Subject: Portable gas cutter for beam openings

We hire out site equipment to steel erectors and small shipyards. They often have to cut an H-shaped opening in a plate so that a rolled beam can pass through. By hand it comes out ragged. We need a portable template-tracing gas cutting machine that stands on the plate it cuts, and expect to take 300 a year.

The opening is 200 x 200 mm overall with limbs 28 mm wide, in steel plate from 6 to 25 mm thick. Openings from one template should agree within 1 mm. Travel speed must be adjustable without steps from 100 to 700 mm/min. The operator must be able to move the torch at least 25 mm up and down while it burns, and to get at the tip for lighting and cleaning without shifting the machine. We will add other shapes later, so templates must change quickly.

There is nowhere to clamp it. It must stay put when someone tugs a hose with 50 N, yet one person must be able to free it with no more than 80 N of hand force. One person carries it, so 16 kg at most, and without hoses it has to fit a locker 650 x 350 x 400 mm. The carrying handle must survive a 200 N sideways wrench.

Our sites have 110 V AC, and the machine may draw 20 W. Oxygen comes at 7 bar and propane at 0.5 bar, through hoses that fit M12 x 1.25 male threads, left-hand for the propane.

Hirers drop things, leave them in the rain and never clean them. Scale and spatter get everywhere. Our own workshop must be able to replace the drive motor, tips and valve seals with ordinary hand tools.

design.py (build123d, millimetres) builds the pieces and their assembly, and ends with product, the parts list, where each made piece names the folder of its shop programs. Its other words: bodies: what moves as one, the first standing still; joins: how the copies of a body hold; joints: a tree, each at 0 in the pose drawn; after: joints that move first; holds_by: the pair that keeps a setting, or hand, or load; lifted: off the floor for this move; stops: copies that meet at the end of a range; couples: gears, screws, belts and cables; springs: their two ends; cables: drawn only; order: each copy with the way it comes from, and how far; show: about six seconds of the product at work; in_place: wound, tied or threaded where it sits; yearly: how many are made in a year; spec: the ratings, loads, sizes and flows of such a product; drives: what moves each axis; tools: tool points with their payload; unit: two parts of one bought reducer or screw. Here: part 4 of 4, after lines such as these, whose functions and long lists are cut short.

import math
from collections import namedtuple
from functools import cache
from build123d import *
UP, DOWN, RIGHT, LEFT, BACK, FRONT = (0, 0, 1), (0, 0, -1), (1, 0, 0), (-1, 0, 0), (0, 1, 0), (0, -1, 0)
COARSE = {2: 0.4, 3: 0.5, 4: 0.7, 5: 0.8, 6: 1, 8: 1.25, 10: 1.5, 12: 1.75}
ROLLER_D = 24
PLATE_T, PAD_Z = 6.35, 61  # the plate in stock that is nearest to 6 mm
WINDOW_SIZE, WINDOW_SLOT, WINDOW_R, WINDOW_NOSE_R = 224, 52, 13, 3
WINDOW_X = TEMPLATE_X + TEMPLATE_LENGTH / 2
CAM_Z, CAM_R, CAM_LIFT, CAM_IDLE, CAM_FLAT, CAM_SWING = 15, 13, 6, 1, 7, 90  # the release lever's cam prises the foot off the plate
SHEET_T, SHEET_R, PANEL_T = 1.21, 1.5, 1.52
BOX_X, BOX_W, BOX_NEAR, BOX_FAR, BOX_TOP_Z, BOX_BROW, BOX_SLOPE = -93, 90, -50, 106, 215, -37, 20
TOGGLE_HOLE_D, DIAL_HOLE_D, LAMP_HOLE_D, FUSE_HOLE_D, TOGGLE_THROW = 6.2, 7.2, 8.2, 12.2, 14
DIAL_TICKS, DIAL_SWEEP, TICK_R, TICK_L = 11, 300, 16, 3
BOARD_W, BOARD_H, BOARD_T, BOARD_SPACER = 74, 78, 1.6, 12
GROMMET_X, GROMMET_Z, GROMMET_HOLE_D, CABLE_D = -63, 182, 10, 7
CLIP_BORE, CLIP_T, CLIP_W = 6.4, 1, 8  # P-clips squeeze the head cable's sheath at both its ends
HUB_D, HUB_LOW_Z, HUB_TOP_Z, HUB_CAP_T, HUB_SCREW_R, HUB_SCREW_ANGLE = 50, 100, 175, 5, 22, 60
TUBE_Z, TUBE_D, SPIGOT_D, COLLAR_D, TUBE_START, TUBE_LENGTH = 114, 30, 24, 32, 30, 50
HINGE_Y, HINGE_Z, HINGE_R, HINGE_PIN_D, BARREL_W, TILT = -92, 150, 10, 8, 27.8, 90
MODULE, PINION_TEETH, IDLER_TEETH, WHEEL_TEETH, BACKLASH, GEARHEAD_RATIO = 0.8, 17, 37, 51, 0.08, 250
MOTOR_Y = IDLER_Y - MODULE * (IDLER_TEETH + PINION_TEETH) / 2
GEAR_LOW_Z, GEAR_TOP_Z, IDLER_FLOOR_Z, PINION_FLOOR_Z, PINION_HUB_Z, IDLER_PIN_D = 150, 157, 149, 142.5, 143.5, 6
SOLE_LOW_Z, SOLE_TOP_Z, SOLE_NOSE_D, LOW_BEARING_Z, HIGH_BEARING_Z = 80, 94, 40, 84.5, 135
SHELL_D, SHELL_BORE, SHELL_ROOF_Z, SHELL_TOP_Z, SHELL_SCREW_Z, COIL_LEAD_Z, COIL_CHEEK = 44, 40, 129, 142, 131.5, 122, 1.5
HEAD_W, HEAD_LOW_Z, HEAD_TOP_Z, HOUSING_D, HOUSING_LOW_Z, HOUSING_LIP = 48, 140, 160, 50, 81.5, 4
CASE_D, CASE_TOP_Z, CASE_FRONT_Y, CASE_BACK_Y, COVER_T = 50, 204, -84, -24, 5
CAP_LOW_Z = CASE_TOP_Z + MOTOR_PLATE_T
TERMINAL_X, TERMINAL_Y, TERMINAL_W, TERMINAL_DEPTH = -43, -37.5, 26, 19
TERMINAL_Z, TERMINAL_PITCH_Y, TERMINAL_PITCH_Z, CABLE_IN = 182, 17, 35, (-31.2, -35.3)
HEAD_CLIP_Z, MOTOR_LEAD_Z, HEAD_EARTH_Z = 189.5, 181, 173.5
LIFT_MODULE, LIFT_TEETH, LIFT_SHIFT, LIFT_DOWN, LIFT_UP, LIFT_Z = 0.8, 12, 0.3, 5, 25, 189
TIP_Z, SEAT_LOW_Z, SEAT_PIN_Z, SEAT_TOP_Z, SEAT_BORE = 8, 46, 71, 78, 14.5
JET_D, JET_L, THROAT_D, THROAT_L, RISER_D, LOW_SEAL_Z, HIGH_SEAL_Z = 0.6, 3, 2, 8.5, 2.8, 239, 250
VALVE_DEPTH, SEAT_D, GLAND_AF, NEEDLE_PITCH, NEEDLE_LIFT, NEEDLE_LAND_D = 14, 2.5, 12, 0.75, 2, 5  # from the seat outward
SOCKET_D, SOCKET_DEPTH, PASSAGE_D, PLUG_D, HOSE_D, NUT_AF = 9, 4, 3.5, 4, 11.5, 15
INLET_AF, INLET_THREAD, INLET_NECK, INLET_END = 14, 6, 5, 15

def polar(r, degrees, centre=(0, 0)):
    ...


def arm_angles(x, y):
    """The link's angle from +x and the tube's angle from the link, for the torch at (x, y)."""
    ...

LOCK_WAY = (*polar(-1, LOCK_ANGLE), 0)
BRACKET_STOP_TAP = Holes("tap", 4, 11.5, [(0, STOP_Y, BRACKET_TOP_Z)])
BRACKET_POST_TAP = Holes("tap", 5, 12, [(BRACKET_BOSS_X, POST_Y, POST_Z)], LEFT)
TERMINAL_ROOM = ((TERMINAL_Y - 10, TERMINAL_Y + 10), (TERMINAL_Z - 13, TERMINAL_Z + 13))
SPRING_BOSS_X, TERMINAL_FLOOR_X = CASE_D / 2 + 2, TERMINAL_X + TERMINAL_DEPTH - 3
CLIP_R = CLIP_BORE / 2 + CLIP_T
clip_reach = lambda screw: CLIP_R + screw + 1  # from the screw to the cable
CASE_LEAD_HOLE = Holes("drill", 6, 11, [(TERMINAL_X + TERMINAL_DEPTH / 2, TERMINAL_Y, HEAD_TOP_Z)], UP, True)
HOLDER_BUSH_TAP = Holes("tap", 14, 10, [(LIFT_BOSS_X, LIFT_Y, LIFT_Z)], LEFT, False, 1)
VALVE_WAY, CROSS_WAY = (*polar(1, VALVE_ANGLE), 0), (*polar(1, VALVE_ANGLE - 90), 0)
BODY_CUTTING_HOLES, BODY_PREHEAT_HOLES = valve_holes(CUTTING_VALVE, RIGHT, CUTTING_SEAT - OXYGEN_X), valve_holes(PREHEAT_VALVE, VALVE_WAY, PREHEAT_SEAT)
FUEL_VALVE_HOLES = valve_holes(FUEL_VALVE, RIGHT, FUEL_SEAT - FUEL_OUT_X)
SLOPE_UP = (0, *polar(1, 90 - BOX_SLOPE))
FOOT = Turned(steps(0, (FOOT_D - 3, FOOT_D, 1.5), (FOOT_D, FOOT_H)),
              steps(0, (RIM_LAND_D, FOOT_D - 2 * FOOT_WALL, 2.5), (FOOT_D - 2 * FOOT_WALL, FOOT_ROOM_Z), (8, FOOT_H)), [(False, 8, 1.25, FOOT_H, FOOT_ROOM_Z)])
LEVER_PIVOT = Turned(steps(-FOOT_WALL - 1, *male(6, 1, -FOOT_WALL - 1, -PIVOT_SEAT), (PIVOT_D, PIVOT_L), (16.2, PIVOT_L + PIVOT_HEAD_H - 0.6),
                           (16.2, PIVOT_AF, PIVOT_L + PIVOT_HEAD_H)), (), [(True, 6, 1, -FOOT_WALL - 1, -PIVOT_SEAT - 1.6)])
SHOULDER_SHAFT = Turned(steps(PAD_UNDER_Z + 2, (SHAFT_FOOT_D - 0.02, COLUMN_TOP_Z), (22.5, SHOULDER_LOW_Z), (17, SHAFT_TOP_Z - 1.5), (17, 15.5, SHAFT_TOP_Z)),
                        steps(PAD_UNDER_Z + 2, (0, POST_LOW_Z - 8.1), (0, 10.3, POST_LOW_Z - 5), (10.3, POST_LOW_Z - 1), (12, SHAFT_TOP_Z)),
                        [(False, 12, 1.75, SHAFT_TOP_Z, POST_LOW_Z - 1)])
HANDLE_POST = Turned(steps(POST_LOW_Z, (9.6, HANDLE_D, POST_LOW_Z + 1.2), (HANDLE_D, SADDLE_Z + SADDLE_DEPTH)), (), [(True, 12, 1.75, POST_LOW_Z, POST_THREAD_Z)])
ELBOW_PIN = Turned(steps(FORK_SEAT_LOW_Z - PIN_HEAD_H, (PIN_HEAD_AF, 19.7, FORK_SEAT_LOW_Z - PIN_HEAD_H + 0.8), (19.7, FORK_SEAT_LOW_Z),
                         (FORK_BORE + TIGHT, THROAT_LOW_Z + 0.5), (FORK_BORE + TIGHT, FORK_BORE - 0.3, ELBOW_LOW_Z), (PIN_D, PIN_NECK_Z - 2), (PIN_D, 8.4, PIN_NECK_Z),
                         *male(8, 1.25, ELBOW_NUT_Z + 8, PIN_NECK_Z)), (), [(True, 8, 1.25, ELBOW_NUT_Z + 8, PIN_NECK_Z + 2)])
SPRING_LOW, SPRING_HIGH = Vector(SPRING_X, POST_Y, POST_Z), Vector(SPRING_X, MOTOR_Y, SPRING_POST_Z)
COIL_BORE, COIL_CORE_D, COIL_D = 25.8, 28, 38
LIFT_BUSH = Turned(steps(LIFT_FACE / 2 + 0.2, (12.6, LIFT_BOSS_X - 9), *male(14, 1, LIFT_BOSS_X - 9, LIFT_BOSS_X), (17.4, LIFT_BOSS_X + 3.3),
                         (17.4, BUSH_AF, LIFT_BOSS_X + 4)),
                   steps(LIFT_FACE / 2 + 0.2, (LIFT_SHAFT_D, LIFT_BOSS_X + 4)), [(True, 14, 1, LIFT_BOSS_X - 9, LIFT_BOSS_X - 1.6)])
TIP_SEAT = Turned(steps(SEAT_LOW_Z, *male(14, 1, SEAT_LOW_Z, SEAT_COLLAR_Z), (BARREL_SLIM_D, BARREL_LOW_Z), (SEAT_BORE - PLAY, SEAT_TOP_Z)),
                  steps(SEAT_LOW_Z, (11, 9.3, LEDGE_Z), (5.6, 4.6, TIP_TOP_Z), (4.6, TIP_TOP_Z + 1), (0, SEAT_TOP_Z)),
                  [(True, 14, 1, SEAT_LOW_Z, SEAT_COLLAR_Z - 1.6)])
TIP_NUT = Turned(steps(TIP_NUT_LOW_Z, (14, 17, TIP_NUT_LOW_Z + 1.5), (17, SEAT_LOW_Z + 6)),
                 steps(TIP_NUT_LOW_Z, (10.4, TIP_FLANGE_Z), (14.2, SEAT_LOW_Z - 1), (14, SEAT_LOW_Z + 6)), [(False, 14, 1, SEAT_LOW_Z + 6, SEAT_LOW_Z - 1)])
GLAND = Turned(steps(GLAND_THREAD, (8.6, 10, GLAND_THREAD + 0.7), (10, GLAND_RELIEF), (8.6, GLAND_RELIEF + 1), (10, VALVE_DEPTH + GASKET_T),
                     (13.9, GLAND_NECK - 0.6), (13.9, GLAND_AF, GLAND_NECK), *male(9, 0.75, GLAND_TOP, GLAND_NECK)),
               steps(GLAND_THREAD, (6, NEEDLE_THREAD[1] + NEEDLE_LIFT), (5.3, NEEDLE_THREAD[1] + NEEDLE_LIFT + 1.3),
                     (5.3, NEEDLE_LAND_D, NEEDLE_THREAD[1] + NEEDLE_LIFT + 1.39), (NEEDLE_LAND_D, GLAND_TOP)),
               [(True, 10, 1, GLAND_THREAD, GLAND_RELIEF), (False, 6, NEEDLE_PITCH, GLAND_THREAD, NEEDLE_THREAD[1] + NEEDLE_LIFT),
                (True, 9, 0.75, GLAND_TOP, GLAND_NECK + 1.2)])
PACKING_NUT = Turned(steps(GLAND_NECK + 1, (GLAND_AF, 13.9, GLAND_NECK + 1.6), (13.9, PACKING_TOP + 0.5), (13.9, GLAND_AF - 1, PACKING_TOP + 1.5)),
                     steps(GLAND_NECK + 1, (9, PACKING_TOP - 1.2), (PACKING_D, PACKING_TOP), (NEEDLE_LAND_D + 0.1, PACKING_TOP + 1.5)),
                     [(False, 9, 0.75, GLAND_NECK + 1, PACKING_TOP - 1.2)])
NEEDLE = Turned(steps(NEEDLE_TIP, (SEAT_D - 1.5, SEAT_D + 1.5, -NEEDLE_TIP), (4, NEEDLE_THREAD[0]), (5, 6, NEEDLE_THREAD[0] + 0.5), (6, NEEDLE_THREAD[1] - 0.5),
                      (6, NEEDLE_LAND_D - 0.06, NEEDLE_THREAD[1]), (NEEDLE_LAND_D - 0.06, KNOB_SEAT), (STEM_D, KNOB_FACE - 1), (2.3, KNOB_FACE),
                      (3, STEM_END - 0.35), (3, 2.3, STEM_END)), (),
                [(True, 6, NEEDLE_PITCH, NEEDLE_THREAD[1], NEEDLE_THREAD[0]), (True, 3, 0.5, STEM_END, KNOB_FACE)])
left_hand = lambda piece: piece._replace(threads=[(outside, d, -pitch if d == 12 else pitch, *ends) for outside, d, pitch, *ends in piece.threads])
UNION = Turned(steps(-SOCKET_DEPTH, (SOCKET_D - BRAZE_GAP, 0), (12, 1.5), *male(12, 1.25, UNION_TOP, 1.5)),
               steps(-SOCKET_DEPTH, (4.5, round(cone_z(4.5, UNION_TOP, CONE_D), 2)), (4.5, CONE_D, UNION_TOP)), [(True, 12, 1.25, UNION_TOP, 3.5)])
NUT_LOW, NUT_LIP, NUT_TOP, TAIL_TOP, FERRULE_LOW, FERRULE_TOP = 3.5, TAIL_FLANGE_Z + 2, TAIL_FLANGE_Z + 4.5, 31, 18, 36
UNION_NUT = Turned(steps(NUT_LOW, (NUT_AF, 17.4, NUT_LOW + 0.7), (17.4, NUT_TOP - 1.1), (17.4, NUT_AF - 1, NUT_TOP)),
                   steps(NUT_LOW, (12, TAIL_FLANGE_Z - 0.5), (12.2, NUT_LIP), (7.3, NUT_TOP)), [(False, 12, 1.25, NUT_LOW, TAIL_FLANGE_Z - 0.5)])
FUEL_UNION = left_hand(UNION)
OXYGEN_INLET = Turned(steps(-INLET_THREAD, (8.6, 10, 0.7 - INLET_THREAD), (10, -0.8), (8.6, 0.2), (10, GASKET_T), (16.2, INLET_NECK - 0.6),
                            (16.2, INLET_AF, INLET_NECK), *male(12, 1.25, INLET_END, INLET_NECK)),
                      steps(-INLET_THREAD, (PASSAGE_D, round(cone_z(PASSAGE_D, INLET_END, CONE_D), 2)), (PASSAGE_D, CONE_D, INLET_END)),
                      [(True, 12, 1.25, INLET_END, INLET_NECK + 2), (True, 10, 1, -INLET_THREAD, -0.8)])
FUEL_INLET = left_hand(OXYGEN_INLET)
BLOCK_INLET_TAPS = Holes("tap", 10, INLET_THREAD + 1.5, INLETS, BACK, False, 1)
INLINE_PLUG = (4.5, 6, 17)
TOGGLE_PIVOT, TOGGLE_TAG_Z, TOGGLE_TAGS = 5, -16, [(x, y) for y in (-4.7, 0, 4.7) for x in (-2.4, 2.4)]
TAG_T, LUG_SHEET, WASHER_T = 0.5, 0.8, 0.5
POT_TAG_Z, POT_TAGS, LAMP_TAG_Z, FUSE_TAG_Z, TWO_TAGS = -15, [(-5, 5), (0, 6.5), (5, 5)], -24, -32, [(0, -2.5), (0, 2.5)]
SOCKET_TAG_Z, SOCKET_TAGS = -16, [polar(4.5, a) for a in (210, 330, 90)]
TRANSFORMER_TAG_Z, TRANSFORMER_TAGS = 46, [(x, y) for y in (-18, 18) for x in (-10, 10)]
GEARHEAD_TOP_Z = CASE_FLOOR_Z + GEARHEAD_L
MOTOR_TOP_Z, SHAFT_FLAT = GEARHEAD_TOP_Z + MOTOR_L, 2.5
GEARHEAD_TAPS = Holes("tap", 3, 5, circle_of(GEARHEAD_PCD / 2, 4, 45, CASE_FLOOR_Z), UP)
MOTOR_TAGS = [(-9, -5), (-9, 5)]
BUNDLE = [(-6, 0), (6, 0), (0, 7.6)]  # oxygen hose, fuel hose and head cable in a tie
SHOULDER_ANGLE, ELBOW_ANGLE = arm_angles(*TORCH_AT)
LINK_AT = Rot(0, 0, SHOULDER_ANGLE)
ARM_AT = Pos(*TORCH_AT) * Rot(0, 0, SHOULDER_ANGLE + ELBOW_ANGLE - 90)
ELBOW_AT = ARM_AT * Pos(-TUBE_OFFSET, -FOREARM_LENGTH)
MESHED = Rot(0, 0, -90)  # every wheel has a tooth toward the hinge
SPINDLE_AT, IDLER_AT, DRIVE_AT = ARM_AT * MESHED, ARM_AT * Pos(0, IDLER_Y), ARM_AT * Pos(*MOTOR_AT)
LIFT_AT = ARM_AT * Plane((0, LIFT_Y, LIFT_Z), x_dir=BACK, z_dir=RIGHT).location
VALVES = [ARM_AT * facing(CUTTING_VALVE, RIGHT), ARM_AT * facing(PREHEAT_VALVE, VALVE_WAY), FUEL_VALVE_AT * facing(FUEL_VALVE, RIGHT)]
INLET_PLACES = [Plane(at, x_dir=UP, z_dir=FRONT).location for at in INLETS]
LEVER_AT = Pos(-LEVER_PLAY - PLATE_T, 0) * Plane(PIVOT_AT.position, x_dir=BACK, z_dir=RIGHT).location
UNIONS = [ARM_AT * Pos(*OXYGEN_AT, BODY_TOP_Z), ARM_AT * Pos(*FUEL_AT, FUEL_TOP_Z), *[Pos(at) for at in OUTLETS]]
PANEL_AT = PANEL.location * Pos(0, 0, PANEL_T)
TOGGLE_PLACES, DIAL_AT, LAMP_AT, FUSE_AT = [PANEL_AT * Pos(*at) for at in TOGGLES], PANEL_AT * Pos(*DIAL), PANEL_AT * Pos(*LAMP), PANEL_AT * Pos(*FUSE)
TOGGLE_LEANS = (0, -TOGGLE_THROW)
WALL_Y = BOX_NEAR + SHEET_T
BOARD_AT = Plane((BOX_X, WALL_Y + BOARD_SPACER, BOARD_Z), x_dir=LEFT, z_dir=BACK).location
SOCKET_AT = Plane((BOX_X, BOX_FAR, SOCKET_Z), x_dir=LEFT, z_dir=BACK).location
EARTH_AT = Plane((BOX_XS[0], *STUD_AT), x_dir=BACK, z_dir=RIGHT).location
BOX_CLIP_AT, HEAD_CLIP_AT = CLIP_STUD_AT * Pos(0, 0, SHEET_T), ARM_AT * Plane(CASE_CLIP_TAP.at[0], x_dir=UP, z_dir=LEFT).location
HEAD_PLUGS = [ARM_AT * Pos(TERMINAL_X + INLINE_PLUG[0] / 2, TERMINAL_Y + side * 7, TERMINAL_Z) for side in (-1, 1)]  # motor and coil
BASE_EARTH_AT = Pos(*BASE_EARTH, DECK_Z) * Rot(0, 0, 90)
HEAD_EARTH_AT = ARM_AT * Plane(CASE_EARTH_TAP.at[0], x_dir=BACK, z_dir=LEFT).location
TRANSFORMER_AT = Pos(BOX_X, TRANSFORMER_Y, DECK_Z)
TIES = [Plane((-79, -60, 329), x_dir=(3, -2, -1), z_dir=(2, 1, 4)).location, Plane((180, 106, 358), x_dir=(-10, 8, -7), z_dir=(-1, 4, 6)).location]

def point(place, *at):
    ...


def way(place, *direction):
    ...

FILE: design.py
# ---------------------------------------------------------------- product

RED, BLACK, BRASS, CHROME, ZINC, DARK = "#b8283c paint", "#17181c paint", "brass", "chrome", "zinc steel", "blackened steel"
CAST, ALUMINIUM, TURNING, MILD, FREE_BRASS = "aluminium A356", "aluminium 6061-T6", "free-cutting steel 11SMnPb30", "mild steel S235", "brass C360"
TEMPERED = "stainless steel 420"  # bar as sold, quenched and tempered to 500 MPa
MADE = {
    "Base": (CAST, RED), "Link": (CAST, RED), "Knuckle": (CAST, RED), "Bracket": (CAST, RED), "Head body": (CAST, RED), "Gear case": (CAST, RED),
    "Motor cap": (CAST, RED), "Torch holder": (CAST, RED),
    "Foot": (MILD, "#c01c24 paint"), "Pole disc": (MILD, ZINC), "Leg": ("structural steel S355", DARK), "Template": (MILD, "steel"),
    "Release lever": ("structural steel S355", DARK), "Lever pivot": ("steel C45", DARK),
    "Box wrap": ("steel DC01", BLACK), "Box end": ("steel DC01", BLACK), "Panel": ("aluminium 5052-H32", "aluminium"),
    "Terminal cover": ("aluminium 5052-H32", RED), "Control board": ("FR4", "green plastic"),
    "Shoulder shaft": ("steel C45", "steel"), "Shoulder inner spacer": (MILD, "steel"), "Shoulder outer spacer": (MILD, "steel"), "Clamp sleeve": (TURNING, ZINC),
    "Hub cap": (ALUMINIUM, RED),
    "Handle post": ("steel C45", CHROME), "Handle bar": (MILD, CHROME), "Elbow pin": ("steel C45", "steel"), "Elbow shim": (TURNING, "steel"),
    "Elbow inner spacer": (TURNING, "steel"), "Elbow outer spacer": (MILD, "steel"),
    "Arm tube": ("stainless steel 304", CHROME), "Hinge pin": ("stainless steel 303", "stainless steel"), "Head spring": ("spring steel", ZINC),
    "Spindle": (TURNING, "steel"), "Roller": (TURNING, DARK), "Sole plate": (ALUMINIUM, "aluminium"), "Magnet shell": (TURNING, "steel"),
    "Coil former": (FREE_BRASS, BRASS),
    "Spindle gear": ("steel C45", "steel"), "Idler": ("phosphor bronze", "bronze"), "Idler pin": ("steel C45", "steel"), "Drive pinion": ("steel C45", "steel"),
    "Motor plate": (ALUMINIUM, RED),
    "Lift pinion": (TEMPERED, "stainless steel"), "Lift bush": (FREE_BRASS, BRASS), "Handwheel": (ALUMINIUM, "aluminium"), "Rack": (TEMPERED, "stainless steel"),
    "Valve body": ("brass CW617N", BRASS), "Fuel valve": ("brass CW617N", BRASS), "Needle": (TEMPERED, "stainless steel"),
    **{name: (FREE_BRASS, BRASS) for name in ("Barrel", "Tip seat", "Tip nut", "Oxygen tube", "Mixing tube", "Injector", "Plug", "Gland", "Packing nut", "Union",
                                              "Fuel union", "Inlet block", "Oxygen inlet", "Fuel inlet")},
    "Oxygen knob": ("PA6", "#2458d0 plastic"), "Fuel knob": ("PA6", "#d8323c plastic"),
}
BRIGHT = {
    "Pole screw": "ISO10642 M8x50", "Leg screw": "ISO4762 M6x16", "Foot screw": "ISO4762 M6x20", "Levelling bolt": "ISO4017 M6x20", "Levelling nut": "ISO4032 M6",
    "Template bolt": "ISO7380 M8x25", "Lever stop pin": "ISO2338 6x14", "Clip stud": "STUD M4x12", "Clip nut": "ISO4032 M4", "Clip screw": "ISO7045 M3x8",
    "Block washer": "ISO7089 M4", "Post nut": "ISO4032 M5", "Rack screw": "ISO4762 M2x5",
    "Box screw": "ISO7045 M4x8", "Panel clinch nut": "CLINCH M3", "Block clinch nut": "CLINCH M4", "Panel screw": "ISO7045 M3x6", "Toggle nut": "ISO4035 M6x0.75",
    "Lamp nut": "ISO4035 M8x0.75", "Board screw": "ISO7045 M4x6", "Wall screw": "ISO7045 M4x6",
    "Transformer screw": "ISO7045 M4x6", "Earth stud": "STUD M4x12", "Earth nut": "ISO4032 M4", "Base earth screw": "ISO7045 M4x6",
    "Head earth screw": "ISO7045 M3x6", "Handle nut": "ISO4032 M12", "Hub cap screw": "ISO7045 M3x10", "Elbow nut": "DIN1587 M8",
    "Tilt stop screw": "ISO7045 M4x20", "Bracket spring post": "ISO7045 M5x30", "Bracket nut": "ISO4032 M4", "Head spring post": "ISO7045 M4x12",
    "Shell screw": "ISO7045 M3x8", "Case dowel": "ISO2338 3x8",
    "Case screw": "ISO7045 M3x12", "Gearhead screw": "ISO10642 M3x10", "Cap screw": "ISO7045 M3x16", "Cover screw": "ISO7045 M3x6", "Holder screw": "ISO7045 M4x12",
    "Friction screw": "ISO7045 M4x14",
    "Lift stop screw": "ISO7045 M4x8", "Knob nut": "ISO4032 M3",
    **{f"{joint} bearing {ring}": f"BEARING {size}" for joint, size in (("Shoulder", 6003), ("Elbow", 6900), ("Spindle", 6805)) for ring in ("inner", "outer")},
}
BLACKENED = {"Block screw": "ISO4762 M4x25", "Shaft lock screw": "ISO4026 M8x16", "Tube screw": "ISO4762 M4x10", "Hinge lock screw": "ISO4026 M4x5",
             "Level screw": "ISO4026 M4x16",
             "Roller set screw": "ISO4026 M4x4", "Gear set screw": "ISO4026 M4x5", "Pinion set screw": "ISO4026 M3x3"}
GEARMOTOR = "DC motor 100 V 6 W 8000 rpm with planetary gearbox 32 mm 250:1"
TOGGLE, POT = "miniature toggle switch DPDT on-off-on 125 V 6 A", "potentiometer 16 mm 470k 0.25 W"


def thread(outside, d, pitch, start, end):
    return {"male": outside, "d": d, "pitch": abs(pitch), **({"left": True} if pitch < 0 else {}), "from": [0, 0, start], "to": [0, 0, end]}


def tapped(*sets):
    return [{"male": False, "d": h.d, "pitch": h.pitch or COARSE[h.d], "from": list(at), "to": list(Vector(at) + Vector(h.way) * h.depth)} for h in sets
            for at in h.at]


def unit(name, material, finish, grams, *threads, **more):
    return {"bought": name, "material": material, "finish": finish, "grams": grams, **({"threads": list(threads)} if threads else {}), **more}


UNITS = {
    "Foot magnet": unit("ferrite ring magnet 70 x 32 x 15", "ferrite", "#2a2a2c plastic", 224),
    "Toggle switch": unit(TOGGLE, "bakelite", CHROME, 5, thread(True, 6, 0.75, 7.3, -PANEL_T)), "Toggle lever": unit(TOGGLE, "brass", CHROME, 1),
    "Potentiometer": unit(POT, "steel", ZINC, 8, thread(True, 7, 0.75, 5, -PANEL_T)), "Potentiometer shaft": unit(POT, "aluminium", "aluminium", 2),
    "Dial washer": unit("washer 7.2 x 22 x 1", "steel", ZINC, 2.6), "Dial nut": unit("panel nut M7 x 0.75", "brass", ZINC, 1, thread(False, 7, 0.75, 0, 2.5)),
    "Speed knob": unit("control knob 25 mm for a knurled 6 mm shaft", "ABS", "black plastic", 7),
    "Pilot lamp": unit("neon pilot lamp 110 V 0.1 W with resistor, M8", "PC", "black plastic", 4, thread(True, 8, 0.75, -12, 0)),
    "Fuse holder": unit("panel fuse holder 250 V with fuse 5 x 20 T 0.5 A", "bakelite", "black plastic", 6, thread(True, 12, 1, -12, 0)),
    "Fuse holder nut": unit("panel nut M12 x 1", "brass", ZINC, 2, thread(False, 12, 1, 0, 3)),
    "Board spacer": unit("hexagon spacer M4 x 12, tapped through", "brass", BRASS, 3, thread(False, 4, 0.7, 0, BOARD_SPACER)),
    "Transformer": unit("transformer EI 57, 110 V to 20 V 12 VA with thermal fuse and leads", "steel", "#55585c paint", 520),
    "Mains socket": unit("mains socket GX20, 3 pins, 250 V 10 A", "zinc", CHROME, 20, thread(True, 20, 1, -10, 0)),
    "Socket nut": unit("panel nut M20 x 1", "zinc", CHROME, 4, thread(False, 20, 1, 0, 3.5)), "Earth lug": unit("ring terminal M4", "copper", ZINC, 1),
    "Earth lock washer": unit("DIN 6798 A toothed lock washer M4", "spring steel", ZINC, 0.1),
    "Head earth lug": unit("ring terminal M3", "copper", ZINC, 0.6), "Head earth washer": unit("DIN 6798 A toothed lock washer M3", "spring steel", ZINC, 0.1),
    "Panel earth tag": unit("toothed earth tag for a 7 mm bush, with a 4.8 mm push-on blade", "phosphor bronze", ZINC, 0.4),
    "Handwheel pin": unit("ISO 8752 spring pin 2 x 12", "spring steel", DARK, 0.2),
    "Seat pin": unit("ISO 8752 spring pin 2 x 16", "stainless spring steel 301", "stainless steel", 0.3),
    **dict.fromkeys(("Gland washer", "Inlet washer"), unit("DIN 7603 A sealing washer 10 x 13.5 x 1", "copper", "copper", 0.5)),
    **dict.fromkeys(("Case washer", "Cap washer"), unit("DIN 7980 spring washer M3", "spring steel", DARK, 0.1)),
    "Holder washer": unit("DIN 7980 spring washer M4", "spring steel", DARK, 0.2),
    "Hose tail": unit("GB/T 5107 hose tail for 6 mm hose", "brass", BRASS, 5),
    "Union nut": unit("GB/T 5107 union nut M12 x 1.25", "brass", BRASS, 10, thread(*UNION_NUT.threads[0])),
    "Fuel union nut": unit("GB/T 5107 union nut M12 x 1.25 left-hand", "brass", BRASS, 10, thread(*left_hand(UNION_NUT).threads[0])),
    "Ferrule": unit("crimp ferrule for 11.5 mm hose", "brass", BRASS, 6),
    "Dust cap": unit("push-on thread cap M12", "LDPE", "#e2452c plastic", 0.9),
    "Box cable clip": unit("cable clamp, P-clip 6.4 mm for M4", "PA6", "white plastic", 0.4, flexible=True),
    "Head cable clip": unit("cable clamp, P-clip 6.4 mm for M3", "PA6", "white plastic", 0.3, flexible=True),
    "Head plug": unit("inline plug and socket, 2 poles, polarised, 250 V 3 A", "PA6", "white plastic", 0.6),
    "Box grommet": unit("grommet 7 mm for a 10 mm hole", "rubber", "white plastic", 1),
    "Head cable bush": unit("grommet 7 mm, push-in", "rubber", "black rubber", 1),
    "Coil lead bush": unit("grommet 3 mm, push-in", "silicone", "black rubber", 0.2),
    "Coil lead sleeve": unit("sleeve grommet 3 x 10, push-in", "silicone", "black rubber", 0.3),
    "Motor lead sleeve": unit("sleeve grommet 2.6 x 12, push-in", "silicone", "black rubber", 0.2),
    "Elbow washer": unit("ISO 7093 washer M8, 8.4 x 24 x 2", "steel", "#6a6660 paint", 6),
    "Elbow circlip": unit("DIN 472 circlip 22 x 1", "spring steel", DARK, 1, flexible=True),
    "Coil winding": unit("enamelled copper wire 0.25 mm class H, 1900 turns, potted: magnet coil 24 V 8 W", "copper", "copper", 90),
    "Gearhead": unit(GEARMOTOR, "steel", "steel", 120, *tapped(GEARHEAD_TAPS)), "Gearhead output": unit(GEARMOTOR, "steel", "steel", 90),
    "Motor stator": unit(GEARMOTOR, "steel", ZINC, 60), "Brush cap": unit(GEARMOTOR, "PBT-GF30", "black plastic", 5),
    "Motor rotor": unit(GEARMOTOR, "steel", "copper", 35),
    "Cutting tip": unit("oxy-fuel cutting tip no. 2, taper seat", "copper", "copper", 26),
    "Needle seal": unit("PTFE stem packing 5 x 8.3 x 3", "PTFE", "white plastic", 0.2),
    **{name: {"bought": size, "material": "rubber FKM", "finish": "black rubber"} for name, size in (("Oxygen seal", "ORING 3.2x1"), ("Fuel seal", "ORING 5.2x1"))},
    "Cable tie": unit("cable tie 3 x 100", "PA6", "white plastic", 0.4, flexible=True),
}

TURNED_THREADS = {"Foot": FOOT, "Shoulder shaft": SHOULDER_SHAFT, "Handle post": HANDLE_POST, "Elbow pin": ELBOW_PIN, "Lift bush": LIFT_BUSH, "Tip seat": TIP_SEAT,
                  "Tip nut": TIP_NUT, "Gland": GLAND, "Needle": NEEDLE, "Packing nut": PACKING_NUT, "Union": UNION, "Fuel union": FUEL_UNION,
                  "Oxygen inlet": OXYGEN_INLET, "Fuel inlet": FUEL_INLET, "Lever pivot": LEVER_PIVOT}
THREADS = {**{name: [thread(*t) for t in piece.threads] for name, piece in TURNED_THREADS.items()}, "Torch holder": tapped(HOLDER_BUSH_TAP),
           "Bracket": tapped(BRACKET_STOP_TAP, BRACKET_POST_TAP),
           "Valve body": tapped(BODY_CUTTING_HOLES[1], BODY_PREHEAT_HOLES[1]), "Fuel valve": tapped(FUEL_VALVE_HOLES[1]),
           "Inlet block": tapped(BLOCK_INLET_TAPS)}
FOLDERS = {"Oxygen knob": "valve_knob", "Fuel knob": "valve_knob"}
pieces = {name: {"folder": FOLDERS.get(name, name.lower().replace(" ", "_")), "material": material, "finish": finish,
                 **({"threads": THREADS[name]} if name in THREADS else {})} for name, (material, finish) in MADE.items()}
pieces |= {name: {"bought": size} for name, size in BRIGHT.items()} | {name: {"bought": size, "finish": DARK} for name, size in BLACKENED.items()} | UNITS
pieces["Template bolt"] |= {"finish": ZINC}
pieces["Clip stud"] |= {"finish": BLACK}  # coated with the box
pieces["Pole screw"] |= {"material": "stainless steel 304", "finish": "stainless steel"}


def copies(name, *numbers):
    return [f"{name}-{n}" for n in numbers]


def each(name, count):
    return copies(name, *range(1, count + 1))


def one(*names):
    return [f"{name}-1" for name in names]


def put(what, start=UP, travel=30, place=Location(), **more):
    return {"put": [what] if isinstance(what, str) else what, "from": way(place, *start), "travel": travel, **more}


def group(name, first, *then):
    return {"group": name, "steps": [{"put": [first] if isinstance(first, str) else first}, *then]}


def bearing(joint, n):
    return [f"{joint} bearing inner-{n}", f"{joint} bearing outer-{n}"]


VALVE_NAMES = ["cutting oxygen valve", "preheat oxygen valve", "fuel valve"]
VALVE_KNOBS = [*each("Oxygen knob", 2), "Fuel knob-1"]
UNION_BODIES = ["Valve body-1", "Fuel valve-1", "Inlet block-1", "Inlet block-1"]
UNION_COPIES = ["Union-1", "Fuel union-1", "Union-2", "Fuel union-2"]
UNION_NUTS = ["Union nut-1", "Fuel union nut-1", "Union nut-2", "Fuel union nut-2"]
SWITCH_NAMES = ["direction switch", "magnet switch"]


def valve_steps(n):
    at = VALVES[n - 1]
    return [group(f"valve {n}", f"Needle-{n}", put(f"Gland-{n}", UP, 34, at), put(f"Gland washer-{n}", DOWN, 20, at)), put(f"@valve {n}", UP, 20, at),
            put(f"Needle seal-{n}", UP, 18, at), put(f"Packing nut-{n}", UP, 22, at), put(VALVE_KNOBS[n - 1], UP, 18, at), put(f"Knob nut-{n}", UP, 8, at)]


def hose_steps(n):
    return [group(f"hose end {n}", f"Hose tail-{n}", put(UNION_NUTS[n - 1], UP, 30), put(f"Ferrule-{n}", UP, 16)), put(f"@hose end {n}", UP, 12)]


def lead(place, at, direction, body="frame"):
    """A point of a cable, and the way in which the cable runs through it."""
    return [body, point(place, *at), way(place, *direction)]


def wire(colour, start, end, *between, d=1.4):
    """From terminal to terminal; each terminal's way points out of it."""
    return {"d": d, "finish": f"{colour} plastic", "through": [start, *between, [end[0], end[1], [-v for v in end[2]]]]}


def through(body, at, direction):
    return [body, list(at), list(Vector(direction).normalized())]


# Five headers of five families, each polarised, along the board's upper half: no plug fits another's place.
Header = namedtuple("Header", "at pitch across high")
BOARD_PLUGS = {"mains": Header((-21.5, 31), 7.62, 2, 12), "panel": Header((-4, 33), 4.2, 4, 12.8), "speed": Header((17, 31), 2.5, 3, 7),
               "transformer": Header((-32, 16), 3.96, 5, 10.9), "head": Header((-8, 15), 5.08, 4, 12)}
HEADER_ROW = 5.5


def board_pin(name, pin):
    (x, y), pitch, across, high = BOARD_PLUGS[name]
    row, column = divmod(pin - 1, across)
    return lead(BOARD_AT, (x + column * pitch, y - row * HEADER_ROW, BOARD_T + high), UP)


toggle_tag = lambda switch, tag: lead(TOGGLE_PLACES[switch], (*TOGGLE_TAGS[tag], TOGGLE_TAG_Z), DOWN)
socket_pin = lambda pin: lead(SOCKET_AT, (*SOCKET_TAGS[pin], SOCKET_TAG_Z), DOWN)
winding = lambda tag: lead(TRANSFORMER_AT, (*TRANSFORMER_TAGS[tag], TRANSFORMER_TAG_Z), UP)
fuse_tag = lambda tag: lead(FUSE_AT, (*TWO_TAGS[tag], FUSE_TAG_Z), DOWN)
lamp_tag = lambda tag: lead(LAMP_AT, (*TWO_TAGS[tag], LAMP_TAG_Z), DOWN)
pot_tag = lambda tag: lead(DIAL_AT, (*POT_TAGS[tag], POT_TAG_Z), DOWN)
earth_lug, base_lug = lead(EARTH_AT, (14, 0, SHEET_T + 1.8), RIGHT), lead(BASE_EARTH_AT, (14, 0, 1.8), RIGHT)
panel_tag, head_lug = lead(DIAL_AT, (12.5, 0, -PANEL_T - TAG_T), DOWN), lead(HEAD_EARTH_AT, (10.5, 0, 1.8), RIGHT, "head")
clipped = lambda place, screw, x, body: lead(place, (x, clip_reach(screw), CLIP_R), LEFT if body == "head" else RIGHT, body)
cable_core = lambda place, screw, k, body: lead(place, (-CLIP_W / 2 - 1, *polar(1.8, 72 * k, (clip_reach(screw), CLIP_R))), LEFT, body)
box_core, head_core = lambda k: cable_core(BOX_CLIP_AT, 4, k, "frame"), lambda k: cable_core(HEAD_CLIP_AT, 3, k, "head")
plug_pin = lambda k, end: lead(HEAD_PLUGS[k // 2], (0, 2.5 * (k % 2 - 0.5), end * INLINE_PLUG[2] / 2), (0, 0, end), "head")
behind_plug = lambda k: lead(HEAD_PLUGS[k // 2], (3.6, 2.5 * (k % 2 - 0.5), INLINE_PLUG[2] / 2), DOWN, "head")
CORES = ("red", "black", "orange", "grey")  # two to the motor, two to the coil
tied = lambda tie, k: lead(TIES[tie], (*BUNDLE[k], 0), (UP, DOWN)[tie], ("frame", "torch")[tie])
hose_end = lambda n: lead(UNIONS[n], (0, 0, TAIL_TOP), UP if n > 1 else DOWN, "frame" if n > 1 else "torch")
on_head = lambda at, direction: lead(ARM_AT, at, direction, "head")


def traced(x, y):
    link, tube = arm_angles(x, y)
    return {"shoulder": round(link - SHOULDER_ANGLE, 3), "elbow": round(tube - ELBOW_ANGLE, 3)}


def cut_path():
    """The roller's centre, clockwise round the window from the middle of its near side."""
    keep, x, y, half = ROLLER_D / 2 + 0.1, WINDOW_SIZE / 2, WINDOW_SIZE / 2, []
    for centre, r, start, end in (((WINDOW_R - x, y - WINDOW_R), WINDOW_R - keep, 180, 90), ((WINDOW_SLOT - WINDOW_R - x, y - WINDOW_R), WINDOW_R - keep, 90, 0),
                                  ((WINDOW_SLOT + WINDOW_NOSE_R - x, WINDOW_SLOT / 2 + WINDOW_NOSE_R), WINDOW_NOSE_R + keep + 0.4, 180, 270)):
        count = 4 if r > 2 else 1
        half += [polar(r, start + (end - start) * k / count, centre) for k in range(count + 1)]
    half += [(-u, v) for u, v in half[::-1]]
    corners = [(WINDOW_X + u, v) for u, v in [(keep - x, 0), *half, *[(-u, -v) for u, v in half], (keep - x, 0)]]
    path = []
    for a, b in zip(corners, corners[1:]):
        count = math.ceil(math.dist(a, b) / 10)
        path += [(a[0] + (b[0] - a[0]) * k / count, a[1] + (b[1] - a[1]) * k / count, math.dist(a, b) / count) for k in range(1, count + 1)]
    return path


def show():
    middle = WINDOW_X - WINDOW_SIZE / 2 + WINDOW_SLOT / 2
    moves = [{"move": {**traced(middle, y), "lift": LIFT_UP}, "seconds": 0.25, "steady": True} for y in (85, 40)]
    moves += [{"move": IN_THE_CLEAR, "seconds": 0.25}, {"move": {"tilt": TILT, **dict.fromkeys(VALVE_NAMES[1:], 360)}, "seconds": 0.7},
              {"move": {"tilt": 0}, "seconds": 0.6},
              {"move": {**traced(WINDOW_X - WINDOW_SIZE / 2 + ROLLER_D / 2 + 0.1, 0), "lift": -LIFT_DOWN, VALVE_NAMES[0]: 540, "direction switch": TOGGLE_THROW,
                        "speed knob": 90}, "seconds": 0.5}]
    turned = 0
    for x, y, step in cut_path():
        turned += math.degrees(step / (ROLLER_D / 2))
        moves.append({"move": {**traced(x, y), "roller": round(turned, 1)}, "seconds": round(max(step / 230, 0.01), 3), "steady": True})
    return moves + [{"move": {VALVE_NAMES[0]: 0, "direction switch": 0, "lift": 0}, "seconds": 0.4}]


SHOULDER_RANGE, ELBOW_RANGE, FULL_OPEN = (-88, 132), (-176, 46), 360 * NEEDLE_LIFT / NEEDLE_PITCH
MM_A_DEGREE = math.pi * LIFT_MODULE * LIFT_TEETH / 360
MOTOR_RPM, RATIO = 8000, GEARHEAD_RATIO * WHEEL_TEETH / PINION_TEETH
IN_THE_CLEAR = traced(WINDOW_X - WINDOW_SIZE / 2 + WINDOW_SLOT / 2, -10)

product = {
    "name": "Portable template-tracing gas cutting machine",
    "yearly": 300,
    "pieces": pieces,
    "bodies": {
        "frame": one("Base"),
        "link": [*one("Link", "Hub cap", "Shoulder outer spacer", "Elbow pin", "Elbow washer", "Elbow nut", "Elbow inner spacer", "Elbow shim"),
                 *each("Hub cap screw", 3), *each("Shoulder bearing outer", 2), *each("Elbow bearing inner", 2)],
        "forearm": [*one("Knuckle", "Elbow outer spacer", "Elbow circlip", "Arm tube", "Bracket", "Hinge pin", "Hinge lock screw", "Tilt stop screw", "Level screw",
                         "Bracket spring post", "Head spring", "Bracket nut", "Post nut"),
                    *each("Elbow bearing outer", 2), *each("Tube screw", 2)],
        "head": [*one("Head body", "Head spring post", "Sole plate", "Magnet shell", "Shell screw", "Coil former", "Coil winding", "Idler pin", "Gear case",
                      "Gearhead", "Motor stator", "Brush cap", "Motor plate", "Motor cap",
                      "Terminal cover", "Head earth lug", "Head earth washer", "Head earth screw", "Head cable bush", "Coil lead bush", "Coil lead sleeve",
                      "Motor lead sleeve", "Torch holder", "Friction screw", "Lift stop screw", "Lift bush", "Head cable clip", "Clip screw"),
                 *each("Spindle bearing outer", 2), *each("Case dowel", 2), *each("Case screw", 4), *each("Gearhead screw", 4), *each("Cap screw", 3),
                 *each("Cover screw", 4), *each("Holder screw", 3), *each("Case washer", 4), *each("Cap washer", 3), *each("Holder washer", 3),
                 *each("Head plug", 2)],
        "spindle": [*one("Spindle", "Roller", "Roller set screw", "Spindle gear", "Gear set screw"), *each("Spindle bearing inner", 2)],
        "idler": one("Idler"), "pinion": one("Drive pinion", "Pinion set screw", "Gearhead output"), "rotor": one("Motor rotor"),
        "handwheel": one("Lift pinion", "Handwheel", "Handwheel pin"),
        "torch": [*one("Barrel", "Rack", "Oxygen tube", "Mixing tube", "Tip seat", "Seat pin", "Cutting tip", "Tip nut", "Valve body", "Injector", "Fuel seal",
                       "Fuel valve"), "Cable tie-2", *UNION_COPIES[:2], *UNION_NUTS[:2],
                  *[copy for name in ("Plug", "Oxygen seal", "Rack screw", "Hose tail", "Ferrule") for copy in each(name, 2)],
                  *[copy for name in ("Gland", "Gland washer", "Needle seal", "Packing nut") for copy in each(name, 3)]],
        **{f"{name} needle": [f"Needle-{n}", knob, f"Knob nut-{n}"] for n, (name, knob) in enumerate(zip(VALVE_NAMES, VALVE_KNOBS), 1)},
        "release": one("Release lever"),
        **{f"{name} lever": [f"Toggle lever-{n}"] for n, name in enumerate(SWITCH_NAMES, 1)},
        "dial": one("Potentiometer shaft", "Speed knob"),
    },
    "joins": [
        *[["Box wrap-1", end, "weld"] for end in each("Box end", 2)], ["Handle post-1", "Handle bar-1", "weld"],  # TIG
        *[[copy, "Box wrap-1", "press"] for copy in (*each("Panel clinch nut", 4), *each("Block clinch nut", 2))],
        ["Earth stud-1", "Box end-1", "press"], ["Clip stud-1", "Box end-2", "press"],
        # All outer rings slide into H7 seats. Only the spindle's lower inner ring is pressed, by its own face, before the spindle goes in.
        ["Spindle bearing inner-1", "Spindle-1", "press"], ["Elbow pin-1", "Link-1", "press"], ["Seat pin-1", "Tip seat-1", "press"],
        ["Lever stop pin-1", "Foot-1", "press"], ["Dust cap-1", "Oxygen inlet-1", "press"], ["Dust cap-2", "Fuel inlet-1", "press"],
        ["Idler pin-1", "Head body-1", "press"], ["Handwheel pin-1", "Handwheel-1", "press"],
        *[[dowel, "Head body-1", "press"] for dowel in each("Case dowel", 2)],  # m6 in H7, a light drive fit, and captive under the gear case
        ["Speed knob-1", "Potentiometer shaft-1", "press"], *[[knob, needle, "press"] for knob, needle in zip(VALVE_KNOBS, each("Needle", 3))],  # on knurls
        ["Coil winding-1", "Coil former-1", "glue"],  # wound over polyimide tape, and potted
        ["Head cable bush-1", "Gear case-1", "press"], ["Coil lead bush-1", "Head body-1", "press"],
        *[[sleeve, "Gear case-1", "press"] for sleeve in one("Coil lead sleeve", "Motor lead sleeve")],
        # Every solder join is silver-brazed by torch at an open seam, before any seal goes in, then degreased for oxygen and leak-tested
        *[[*one(a, b), "solder"] for a, b in (("Oxygen tube", "Tip seat"), ("Mixing tube", "Tip seat"), ("Injector", "Mixing tube"), ("Barrel", "Valve body"),
                                              ("Fuel valve", "Valve body"))],
        *[[plug, "Valve body-1", "solder"] for plug in each("Plug", 2)], *[[union, body, "solder"] for union, body in zip(UNION_COPIES, UNION_BODIES)],
        *[[f"Ferrule-{n}", f"Hose tail-{n}", "crimp"] for n in range(1, 5)],  # crimped down on the hose, which it squeezes onto the barbs
    ],
    # Shoulder and elbow swing free; the head is raised for their whole range only because the roller stands in this template's window.
    # The legs unbolt for the 300 mm circle and the 600 x 200 mm ellipse, whose paths cross them; those templates stand on screws of their own.
    # At 90 degrees the head's weight and the spring are both over centre, and hold it on its stop with 1.15 N m.
    # With 55 N at its grip the release lever lifts the foot 5 mm off the plate, where the machine slides and lifts easily.
    "joints": [
        {"name": "shoulder", "type": "hinge", "on": "frame", "moves": "link", "at": [0, 0, HUB_LOW_Z], "axis": UP, "range": SHOULDER_RANGE,
         "after": {"tilt": TILT, "elbow": -ELBOW_ANGLE}},
        {"name": "elbow", "type": "hinge", "on": "link", "moves": "forearm", "at": point(ELBOW_AT, 0, 0, TUBE_Z), "axis": UP, "range": ELBOW_RANGE,
         "after": {"tilt": TILT}},
        {"name": "tilt", "type": "hinge", "on": "forearm", "moves": "head", "at": point(ARM_AT, 0, HINGE_Y, HINGE_Z), "axis": way(ARM_AT, *RIGHT),
         "range": [0, TILT], "after": {**IN_THE_CLEAR, "lift": LIFT_UP}},
        {"name": "roller", "type": "hinge", "on": "head", "moves": "spindle", "at": point(ARM_AT, 0, 0, LOW_BEARING_Z), "axis": UP},
        {"name": "idler", "type": "hinge", "on": "head", "moves": "idler", "at": point(IDLER_AT, 0, 0, GEAR_LOW_Z), "axis": UP},
        {"name": "pinion", "type": "hinge", "on": "head", "moves": "pinion", "at": point(DRIVE_AT, 0, 0, GEAR_LOW_Z), "axis": UP},
        {"name": "rotor", "type": "hinge", "on": "head", "moves": "rotor", "at": point(DRIVE_AT, 0, 0, GEARHEAD_TOP_Z), "axis": UP},
        {"name": "lift", "type": "slide", "on": "head", "moves": "torch", "at": point(ARM_AT, 0, 0, LIFT_Z), "axis": UP, "range": [-LIFT_DOWN, LIFT_UP],
         "holds_by": one("Torch holder", "Barrel")},
        {"name": "handwheel", "type": "hinge", "on": "head", "moves": "handwheel", "at": point(LIFT_AT, 0, 0, 0), "axis": way(LIFT_AT, *UP)},
        *[{"name": name, "type": "screw", "on": "torch", "moves": f"{name} needle", "at": point(at, 0, 0, VALVE_DEPTH), "axis": way(at, *UP), "pitch": NEEDLE_PITCH,
           "range": [0, FULL_OPEN], "holds_by": [f"Needle seal-{n}", f"Needle-{n}"]} for n, (name, at) in enumerate(zip(VALVE_NAMES, VALVES), 1)],
        {"name": "foot release", "type": "hinge", "on": "frame", "moves": "release", "at": point(LEVER_AT, 0, 0, PLATE_T / 2), "axis": LEFT, "range": [0, CAM_SWING],
         "lifted": True},
        *[{"name": name, "type": "hinge", "on": "frame", "moves": f"{name} lever", "at": point(at, 0, 0, TOGGLE_PIVOT), "axis": way(at, *RIGHT),
           "range": [-TOGGLE_THROW - lean, TOGGLE_THROW - lean],
           "holds_by": [f"Toggle lever-{n}", f"Toggle switch-{n}"]} for n, (name, at, lean) in enumerate(zip(SWITCH_NAMES, TOGGLE_PLACES, TOGGLE_LEANS), 1)],
        {"name": "speed knob", "type": "hinge", "on": "frame", "moves": "dial", "at": point(DIAL_AT, 0, 0, 0), "axis": SLOPE_UP,
         "range": [-DIAL_SWEEP / 2, DIAL_SWEEP / 2], "holds_by": one("Potentiometer shaft", "Potentiometer")},
    ],
    "stops": [{"joint": "tilt", "at": 0, "between": one("Head body", "Level screw")}, {"joint": "tilt", "at": TILT, "between": one("Gear case", "Tilt stop screw")},
              *[{"joint": "lift", "at": at, "between": one("Barrel", "Lift stop screw")} for at in (-LIFT_DOWN, LIFT_UP)],
              *[{"joint": "foot release", "at": at, "between": one("Release lever", "Lever stop pin")} for at in (0, CAM_SWING)]],
    "couples": [
        {"follows": "idler", "drive": "roller", "ratio": -WHEEL_TEETH / IDLER_TEETH, "between": one("Idler", "Spindle gear")},
        {"follows": "pinion", "drive": "idler", "ratio": -IDLER_TEETH / PINION_TEETH, "between": one("Drive pinion", "Idler")},
        {"follows": "rotor", "drive": "pinion", "ratio": GEARHEAD_RATIO, "between": one("Motor rotor", "Gearhead output"), "unit": True},
        {"follows": "handwheel", "drive": "lift", "ratio": 1 / MM_A_DEGREE, "between": one("Lift pinion", "Rack")},
    ],
    # 6 W at 8000 rpm is 7.2 mN m; through 750:1 at 35 % that is 1.9 N m and 800 mm/min at the roller.
    "drives": [{"joint": "roller", "by": one("Motor stator", "Motor rotor"), "rated": 1.9, "peak": 4, "speed": 6 * MOTOR_RPM / RATIO}],
    "tools": [{"on": "Cutting tip-1", "at": point(ARM_AT, 0, 0, TIP_Z), "payload_kg": 0}],
    "springs": [{"copy": "Head spring-1", "from": ["forearm", point(ARM_AT, *SPRING_LOW)], "to": ["head", point(ARM_AT, *SPRING_HIGH)]}],
    # Rails: 110 V AC, 0.2 A, from the mains socket by the panel's plug through the 0.5 A fuse and both poles of the magnet switch to lamp, board and transformer;
    #   4 to 80 V DC, 0.1 A (0.4 A stalled), from the board's bridge and thyristor through the direction switch and two cores of the head cable to the motor:
    #   the board holds the motor's back EMF at what the speed knob asks, 75 V or 8000 rpm at most;
    #   24 V DC, 0.33 A, from the transformer's 20 V and the board's second bridge through two cores of the head cable to the magnet coil.
    # Earth runs from the socket to the box's stud, and from there to the base, to the panel and by the fifth core, the longest, to the gear case.
    # The magnet switch cuts all. There is no brake, encoder, sensor or fan. The supply's flashback arrestors, with their non-return valves, screw onto the inlets.
    # Motor and coil unplug under the terminal cover, where the two plugs face opposite ways.
    # Each hose is 660 long and bows out behind the box; full reach takes 570, with bends of three diameters.
    "cables": [
        {"d": HOSE_D, "finish": "#2c2d31 rubber",
         "through": [hose_end(2), tied(0, 0), through("frame", (-43, 76, 331), (-0.15, 0.89, -0.43)), through("link", (28, 175, 316), (0.88, 0.28, 0.38)),
                     through("torch", (132, 139, 381), (0.65, -0.59, 0.48)), tied(1, 0), hose_end(0)]},
        {"d": HOSE_D, "finish": "#c23a4a rubber",
         "through": [hose_end(3), tied(0, 1), through("frame", (-24, 65, 319), (-0.42, 0.78, -0.47)), through("link", (46, 190, 286), (0.87, 0.28, 0.41)),
                     through("torch", (156, 158, 363), (0.48, -0.64, 0.61)), tied(1, 1), hose_end(1)]},
        {"d": CABLE_D, "finish": "#121216 rubber",
         "through": [*[clipped(BOX_CLIP_AT, 4, side * (CLIP_W / 2 + 1), "frame") for side in (-1, 1)],
                     *[through("frame", (GROMMET_X, y, GROMMET_Z), FRONT) for y in (WALL_Y + 1.5, BOX_NEAR - 2)],
                     through("frame", (-57, -77, 217), (-0.06, 0.16, 1)), tied(0, 2), through("frame", (-44, 71, 305), (-0.32, 0.82, -0.48)),
                     through("link", (43, 175, 280), (0.86, 0.13, 0.49)), through("torch", (149, 125, 368), (0.66, -0.5, 0.56)), tied(1, 2),
                     through("head", (180, 87, 320), (0.3, 0, -1)), on_head((*CABLE_IN, CASE_TOP_Z + 3), DOWN),
                     clipped(HEAD_CLIP_AT, 3, -CLIP_W / 2 - 1, "head")]},
        wire("blue", socket_pin(1), board_pin("mains", 1)), wire("brown", socket_pin(0), board_pin("mains", 2)),
        *[wire(colour, board_pin("panel", pin), tag) for pin, (colour, tag) in enumerate((
            ("brown", fuse_tag(1)), ("blue", toggle_tag(1, 2)), ("black", toggle_tag(0, 0)), ("red", toggle_tag(0, 1)),
            ("brown", toggle_tag(1, 1)), ("blue", toggle_tag(1, 0)), ("red", toggle_tag(0, 3)), ("black", toggle_tag(0, 2))), 1)],
        wire("brown", fuse_tag(0), toggle_tag(1, 3)), wire("brown", toggle_tag(1, 1), lamp_tag(0)), wire("blue", toggle_tag(1, 0), lamp_tag(1)),
        wire("red", toggle_tag(0, 1), toggle_tag(0, 4)), wire("black", toggle_tag(0, 0), toggle_tag(0, 5)),
        *[wire("white", pot_tag(k), board_pin("speed", k + 1)) for k in range(3)],
        *[wire(colour, winding(tag), board_pin("transformer", pin)) for colour, tag, pin in (("brown", 3, 1), ("blue", 2, 2), ("yellow", 1, 4), ("yellow", 0, 5))],
        *[wire(colour, board_pin("head", pin), box_core(k)) for k, (colour, pin) in enumerate(zip(CORES, (3, 4, 1, 2)))],
        wire("green", socket_pin(2), earth_lug), wire("green", earth_lug, box_core(4), through("frame", (BOX_X, 8, 160), RIGHT)), wire("green", earth_lug, panel_tag),
        wire("green", earth_lug, base_lug, through("frame", (-100, 20, 130), (0.6, 0, -1)), through("frame", (-58, 38, 84), (0, 0.3, -1))),
        *[wire(colour, head_core(k), plug_pin(k, -1), d=1) for k, colour in enumerate(CORES)], wire("green", head_core(4), head_lug, d=1),
        *[wire(CORES[k], plug_pin(k, 1), lead(DRIVE_AT, (*MOTOR_TAGS[k], MOTOR_TOP_Z + 3), UP, "head"), behind_plug(k),
               on_head((TERMINAL_FLOOR_X - 2, TERMINAL_Y - 6 + 0.6 * side, MOTOR_LEAD_Z), RIGHT),
               on_head((-14, TERMINAL_Y - 6 + 0.6 * side, MOTOR_LEAD_Z), RIGHT), on_head((-17.4, MOTOR_Y + side, CASE_TOP_Z - 6), UP),
               on_head((-15.2, MOTOR_Y + side, CAP_LOW_Z + 2), UP), on_head((-14.8, MOTOR_Y + side, MOTOR_TOP_Z + 2), UP), d=1) for k, side in enumerate((-1, 1))],
        *[wire(CORES[k], plug_pin(k, 1), on_head((-COIL_D / 2, 0.6 * side, COIL_LEAD_Z), LEFT), behind_plug(k),
               *[on_head((CASE_LEAD_HOLE.at[0][0], TERMINAL_Y + 0.6 * side, z), DOWN) for z in (TERMINAL_ROOM[1][0], HEAD_TOP_Z - 3)],
               on_head((-HOUSING_D / 2 - 3, 0.6 * side, COIL_LEAD_Z), RIGHT), d=1) for k, side in enumerate((-1, 1), 2)],
    ],
    # Set screws, the tilt stop, the head's spring post, the friction and rack screws, the lever's pivot and the nuts of elbow and knobs go in with thread locker.
    # The coil's leads are first fed out through the head's hole; they lie in the slot of shell and sole plate, and are drawn up as the cartridge goes down.
    "order": [
        {"put": one("Base")},
        group("foot", "Foot-1", put("Foot magnet-1", DOWN, 45), put("Foot magnet-2", DOWN, 30), put("Pole disc-1", DOWN, 20), put("Pole screw-1", DOWN, 55),
              put("Lever stop pin-1", LEFT, 10)),
        put("@foot", DOWN), put(each("Foot screw", 3)),
        *[step for n in (1, 2) for step in (group(f"levelling foot {n}", f"Levelling bolt-{n}", put(f"Levelling nut-{n}", UP, 20)),
            group(f"leg {n}", f"Leg-{n}", put(f"@levelling foot {n}", DOWN, 15)), put(f"@leg {n}", DOWN))],
        put(each("Leg screw", 4), DOWN, 20), put("Transformer-1"), put(each("Transformer screw", 2), UP, 55),
        put("Earth lug-2", UP, 10), put("Earth lock washer-2", UP, 10), put("Base earth screw-1", UP, 10),
        put("Shoulder shaft-1", UP, 55), put("Shaft lock screw-1", LOCK_WAY, 20, Rot(0, 0, 180)),
        group("board", "Control board-1", put(each("Board spacer", 4), FRONT), put(each("Board screw", 4), BACK)),
        group("inlet block", "Inlet block-1", put(UNION_COPIES[2:], UP, 8), put(each("Inlet washer", 2), FRONT, 5), put(one("Oxygen inlet", "Fuel inlet"), FRONT, 10)),
        group("left end", "Box end-1", put("Earth stud-1", LEFT, 15)), group("right end", "Box end-2", put("Clip stud-1", RIGHT, 15)),
        group("box", "Box wrap-1", put(each("Panel clinch nut", 4), DOWN, 5, PANEL_AT), put(each("Block clinch nut", 2), BACK, 5),
              put("@left end", LEFT), put("@right end", RIGHT),
              put("Mains socket-1", BACK, 20), put("Socket nut-1", FRONT, 20), *[put(copy, RIGHT, 15) for copy in one("Earth lug", "Earth lock washer", "Earth nut")],
              put("Box grommet-1", FRONT, 8), put("Box cable clip-1", LEFT, 15), put("Clip nut-1", LEFT, 15),
              {"put": ["@board"], "path": [[0, 5, 0], [0, 0, -110]]}, put(each("Wall screw", 4), FRONT, 10), put("@inlet block", FRONT),
              put(each("Block washer", 2), FRONT, 20), put(each("Block screw", 2), FRONT, 40), put(each("Dust cap", 2), FRONT, 12)),
        put("@box", UP, 60), put(copies("Box screw", 1, 2), LEFT, 10), put(copies("Box screw", 3, 4), RIGHT, 10),
        put("Release lever-1", LEFT, 10), put("Lever pivot-1", LEFT, 18),
        group("panel", "Panel-1", *[{"put": names, "path": [way(PANEL_AT, 0, 0, out), way(PANEL_AT * Rot(lean, 0, 0), 0, 0, 2 * out)]}
                                    for n, lean in enumerate(TOGGLE_LEANS, 1)
                                    for names, out in (([f"Toggle switch-{n}", f"Toggle lever-{n}"], -9.7), ([f"Toggle nut-{n}"], 7.5))],
              put("Panel earth tag-1", DOWN, 8, PANEL_AT), put(one("Potentiometer", "Potentiometer shaft"), DOWN, 25, PANEL_AT),
              put("Dial washer-1", UP, 20, PANEL_AT), put("Dial nut-1", UP, 20, PANEL_AT), put("Speed knob-1", UP, 15, PANEL_AT),
              put("Pilot lamp-1", UP, 28, PANEL_AT), put("Lamp nut-1", DOWN, 25, PANEL_AT), put("Fuse holder-1", UP, 36, PANEL_AT),
              put("Fuse holder nut-1", DOWN, 35, PANEL_AT)),
        put("@panel", UP, 40, PANEL_AT), put(each("Panel screw", 4), UP, 10, PANEL_AT),
        put("Template-1", UP, 20), put(each("Template bolt", 2), UP, 20),

        group("cartridge", "Magnet shell-1", group("coil", "Coil former-1", {"put": ["Coil winding-1"], "in_place": "wound"}), put("@coil", DOWN, 40),
              put("Sole plate-1", DOWN, 10), group("spindle", "Spindle-1", put(bearing("Spindle", 1), UP, 76)), put("@spindle", DOWN, 85),
              put(bearing("Spindle", 2), UP, 25),
              put("Spindle gear-1", UP, 20), put("Gear set screw-1", RIGHT, 10, SPINDLE_AT),
              put("Roller-1", DOWN, 12), put("Roller set screw-1", RIGHT, 10, SPINDLE_AT)),
        group("gear case", "Gear case-1", put(one("Gearhead", "Gearhead output", "Motor stator", "Brush cap", "Motor rotor"), UP, 65),
              put(each("Gearhead screw", 4), DOWN, 25), put("Drive pinion-1", DOWN, 16),
              put("Pinion set screw-1", RIGHT, 8, DRIVE_AT * MESHED), put("Coil lead sleeve-1", DOWN, 12), put("Motor lead sleeve-1", LEFT, 32, ARM_AT),
              *[put(copy, LEFT, 24, ARM_AT) for copy in one("Head earth lug", "Head earth washer", "Head earth screw")]),
        group("lance", "Tip seat-1", put("Oxygen tube-1", UP, 8), put("Mixing tube-1", UP, 8), put("Injector-1", UP, 20), put("Fuel seal-1", UP, 16),
              put(each("Oxygen seal", 2), UP, 16)),
        group("torch", "Valve body-1", put("Fuel valve-1", UP, 8), put("Plug-1", CROSS_WAY, 8, ARM_AT), put("Plug-2", LEFT, 8, ARM_AT), put(UNION_COPIES[:2], UP, 8),
              put("Barrel-1", DOWN, 10), put("Rack-1", FRONT, 8, ARM_AT), put(each("Rack screw", 2), FRONT, 10, ARM_AT), put("@lance", DOWN, 200),
              put("Seat pin-1", FRONT, 20, ARM_AT), *valve_steps(1), *valve_steps(2), *valve_steps(3), put("Cutting tip-1", DOWN, 15), put("Tip nut-1", DOWN, 50)),
        group("head", "Head body-1", put("@cartridge", UP, 110), put("Shell screw-1", LEFT, 12, ARM_AT), put("Coil lead bush-1", LEFT, 8, ARM_AT),
              put("Idler-1", UP, 15), put("Idler pin-1", UP, 25), put(each("Case dowel", 2), UP, 8),
              put("@gear case", UP, 20), put(each("Case washer", 4), UP, 45), put(each("Case screw", 4), UP, 55), put("Motor plate-1", UP, 50),
              put("Motor cap-1", UP, 50), put(each("Cap washer", 3), UP, 55), put(each("Cap screw", 3), UP, 70), put("Head cable bush-1", UP, 10),
              put("Head cable clip-1", LEFT, 20, ARM_AT), put("Clip screw-1", LEFT, 26, ARM_AT), put(each("Head plug", 2), LEFT, 8, ARM_AT),
              put("Terminal cover-1", LEFT, 10, ARM_AT), put(each("Cover screw", 4), LEFT, 10, ARM_AT),
              {"put": one("Torch holder"), "path": [[0, 0, 2.5], way(ARM_AT, 0, 60, 0)]}, put(each("Holder washer", 3), UP, 40), put(each("Holder screw", 3), UP, 50),
              put("@torch", UP, 200), put("Lift stop screw-1", LEFT, 10, ARM_AT), put("Friction screw-1", LEFT, 17, ARM_AT),
              put("Lift pinion-1", RIGHT, 35, ARM_AT), put("Lift bush-1", RIGHT, 35, ARM_AT),
              put("Handwheel-1", RIGHT, 15, ARM_AT), put("Handwheel pin-1", BACK, 15, ARM_AT)),
        group("forearm", "Knuckle-1", put(bearing("Elbow", 1), DOWN, 36), put("Elbow outer spacer-1", DOWN, 30), put("Elbow inner spacer-1", DOWN, 30),
              put(bearing("Elbow", 2), DOWN, 10), put("Elbow circlip-1", DOWN, 5),
              put("Arm tube-1", BACK, 20, ARM_AT), put("Bracket-1", BACK, 36, ARM_AT),
              put(each("Tube screw", 2), RIGHT, 12, ARM_AT)),
        group("arm", "Link-1", put(bearing("Shoulder", 1), UP, 75), put("Shoulder outer spacer-1", UP, 65), put("Shoulder inner spacer-1", UP, 65),
              put(bearing("Shoulder", 2), UP, 15), put("Hub cap-1", UP, 8), put(each("Hub cap screw", 3), UP, 12),
              put("@forearm", RIGHT, 50, LINK_AT), put("Elbow pin-1", DOWN, 70), put("Elbow shim-1", UP, 25), put("Elbow washer-1", UP, 12), put("Elbow nut-1", UP, 12),
              group("level screw", "Level screw-1", put("Bracket nut-1", FRONT, 10, ARM_AT)), put("@level screw", FRONT, 12, ARM_AT),
              put("Tilt stop screw-1", UP, 14),
              put("@head", BACK, 30, ARM_AT), put("Hinge pin-1", LEFT, 52, ARM_AT), put("Hinge lock screw-1", UP, 10),
              group("spring", "Bracket spring post-1", put("Head spring-1", LEFT, 34, ARM_AT), put("Post nut-1", LEFT, 18, ARM_AT)),
              put("@spring", RIGHT, 12, ARM_AT), put("Head spring post-1", RIGHT, 14, ARM_AT)),
        put("@arm", UP, 80), put("Clamp sleeve-1", UP, 10),
        group("handle", "Handle post-1", put("Handle bar-1", UP, 10), put("Handle nut-1", DOWN, 40)), put("@handle", UP, 30),
        *[step for n in range(1, 5) for step in hose_steps(n)], {"put": each("Cable tie", 2), "in_place": "tied"},
    ],
    "show": show(),
    "spec": {
        "grams": 14000, "volts": 110, "watts": 20, "mates": [["Oxygen inlet-1", "M12x1.25"]],
        "loads": [{"joint": "roller", "newton_metres": 1.9}, {"on": "Handle bar-1", "newtons": 200, "way": RIGHT},
                  *[{"in": copy, "bar": 7} for copy in one("Valve body", "Inlet block")]],
        "flows": [
            *[{"of": gas, "bar": bar, "in": point(inlet, 0, 0, INLET_END - 2), "out": point(end, 0, 0, TAIL_TOP - 2), "bore": 2}
              for gas, bar, inlet, end in zip(("oxygen", "fuel gas"), (7, 0.5), INLET_PLACES, UNIONS[2:])],
            {"of": "oxygen", "bar": 7, "in": point(UNIONS[0], 0, 0, TAIL_TOP - 2), "out": point(ARM_AT, 0, 0, TIP_Z + 2), "open": {VALVE_NAMES[0]: FULL_OPEN},
             "shut": {VALVE_NAMES[0]: 0}, "bore": 1},
            *[{"of": gas, "bar": bar, "in": point(union, 0, 0, TAIL_TOP - 2), "out": point(ARM_AT, 2.4, 0, TIP_Z + 2), "open": {valve: FULL_OPEN},
               "shut": {valve: 0}, "bore": bore}
              for gas, bar, union, valve, bore in zip(("oxygen", "fuel gas"), (7, 0.5), UNIONS, VALVE_NAMES[1:], (JET_D, 1))],
        ],
    },
}
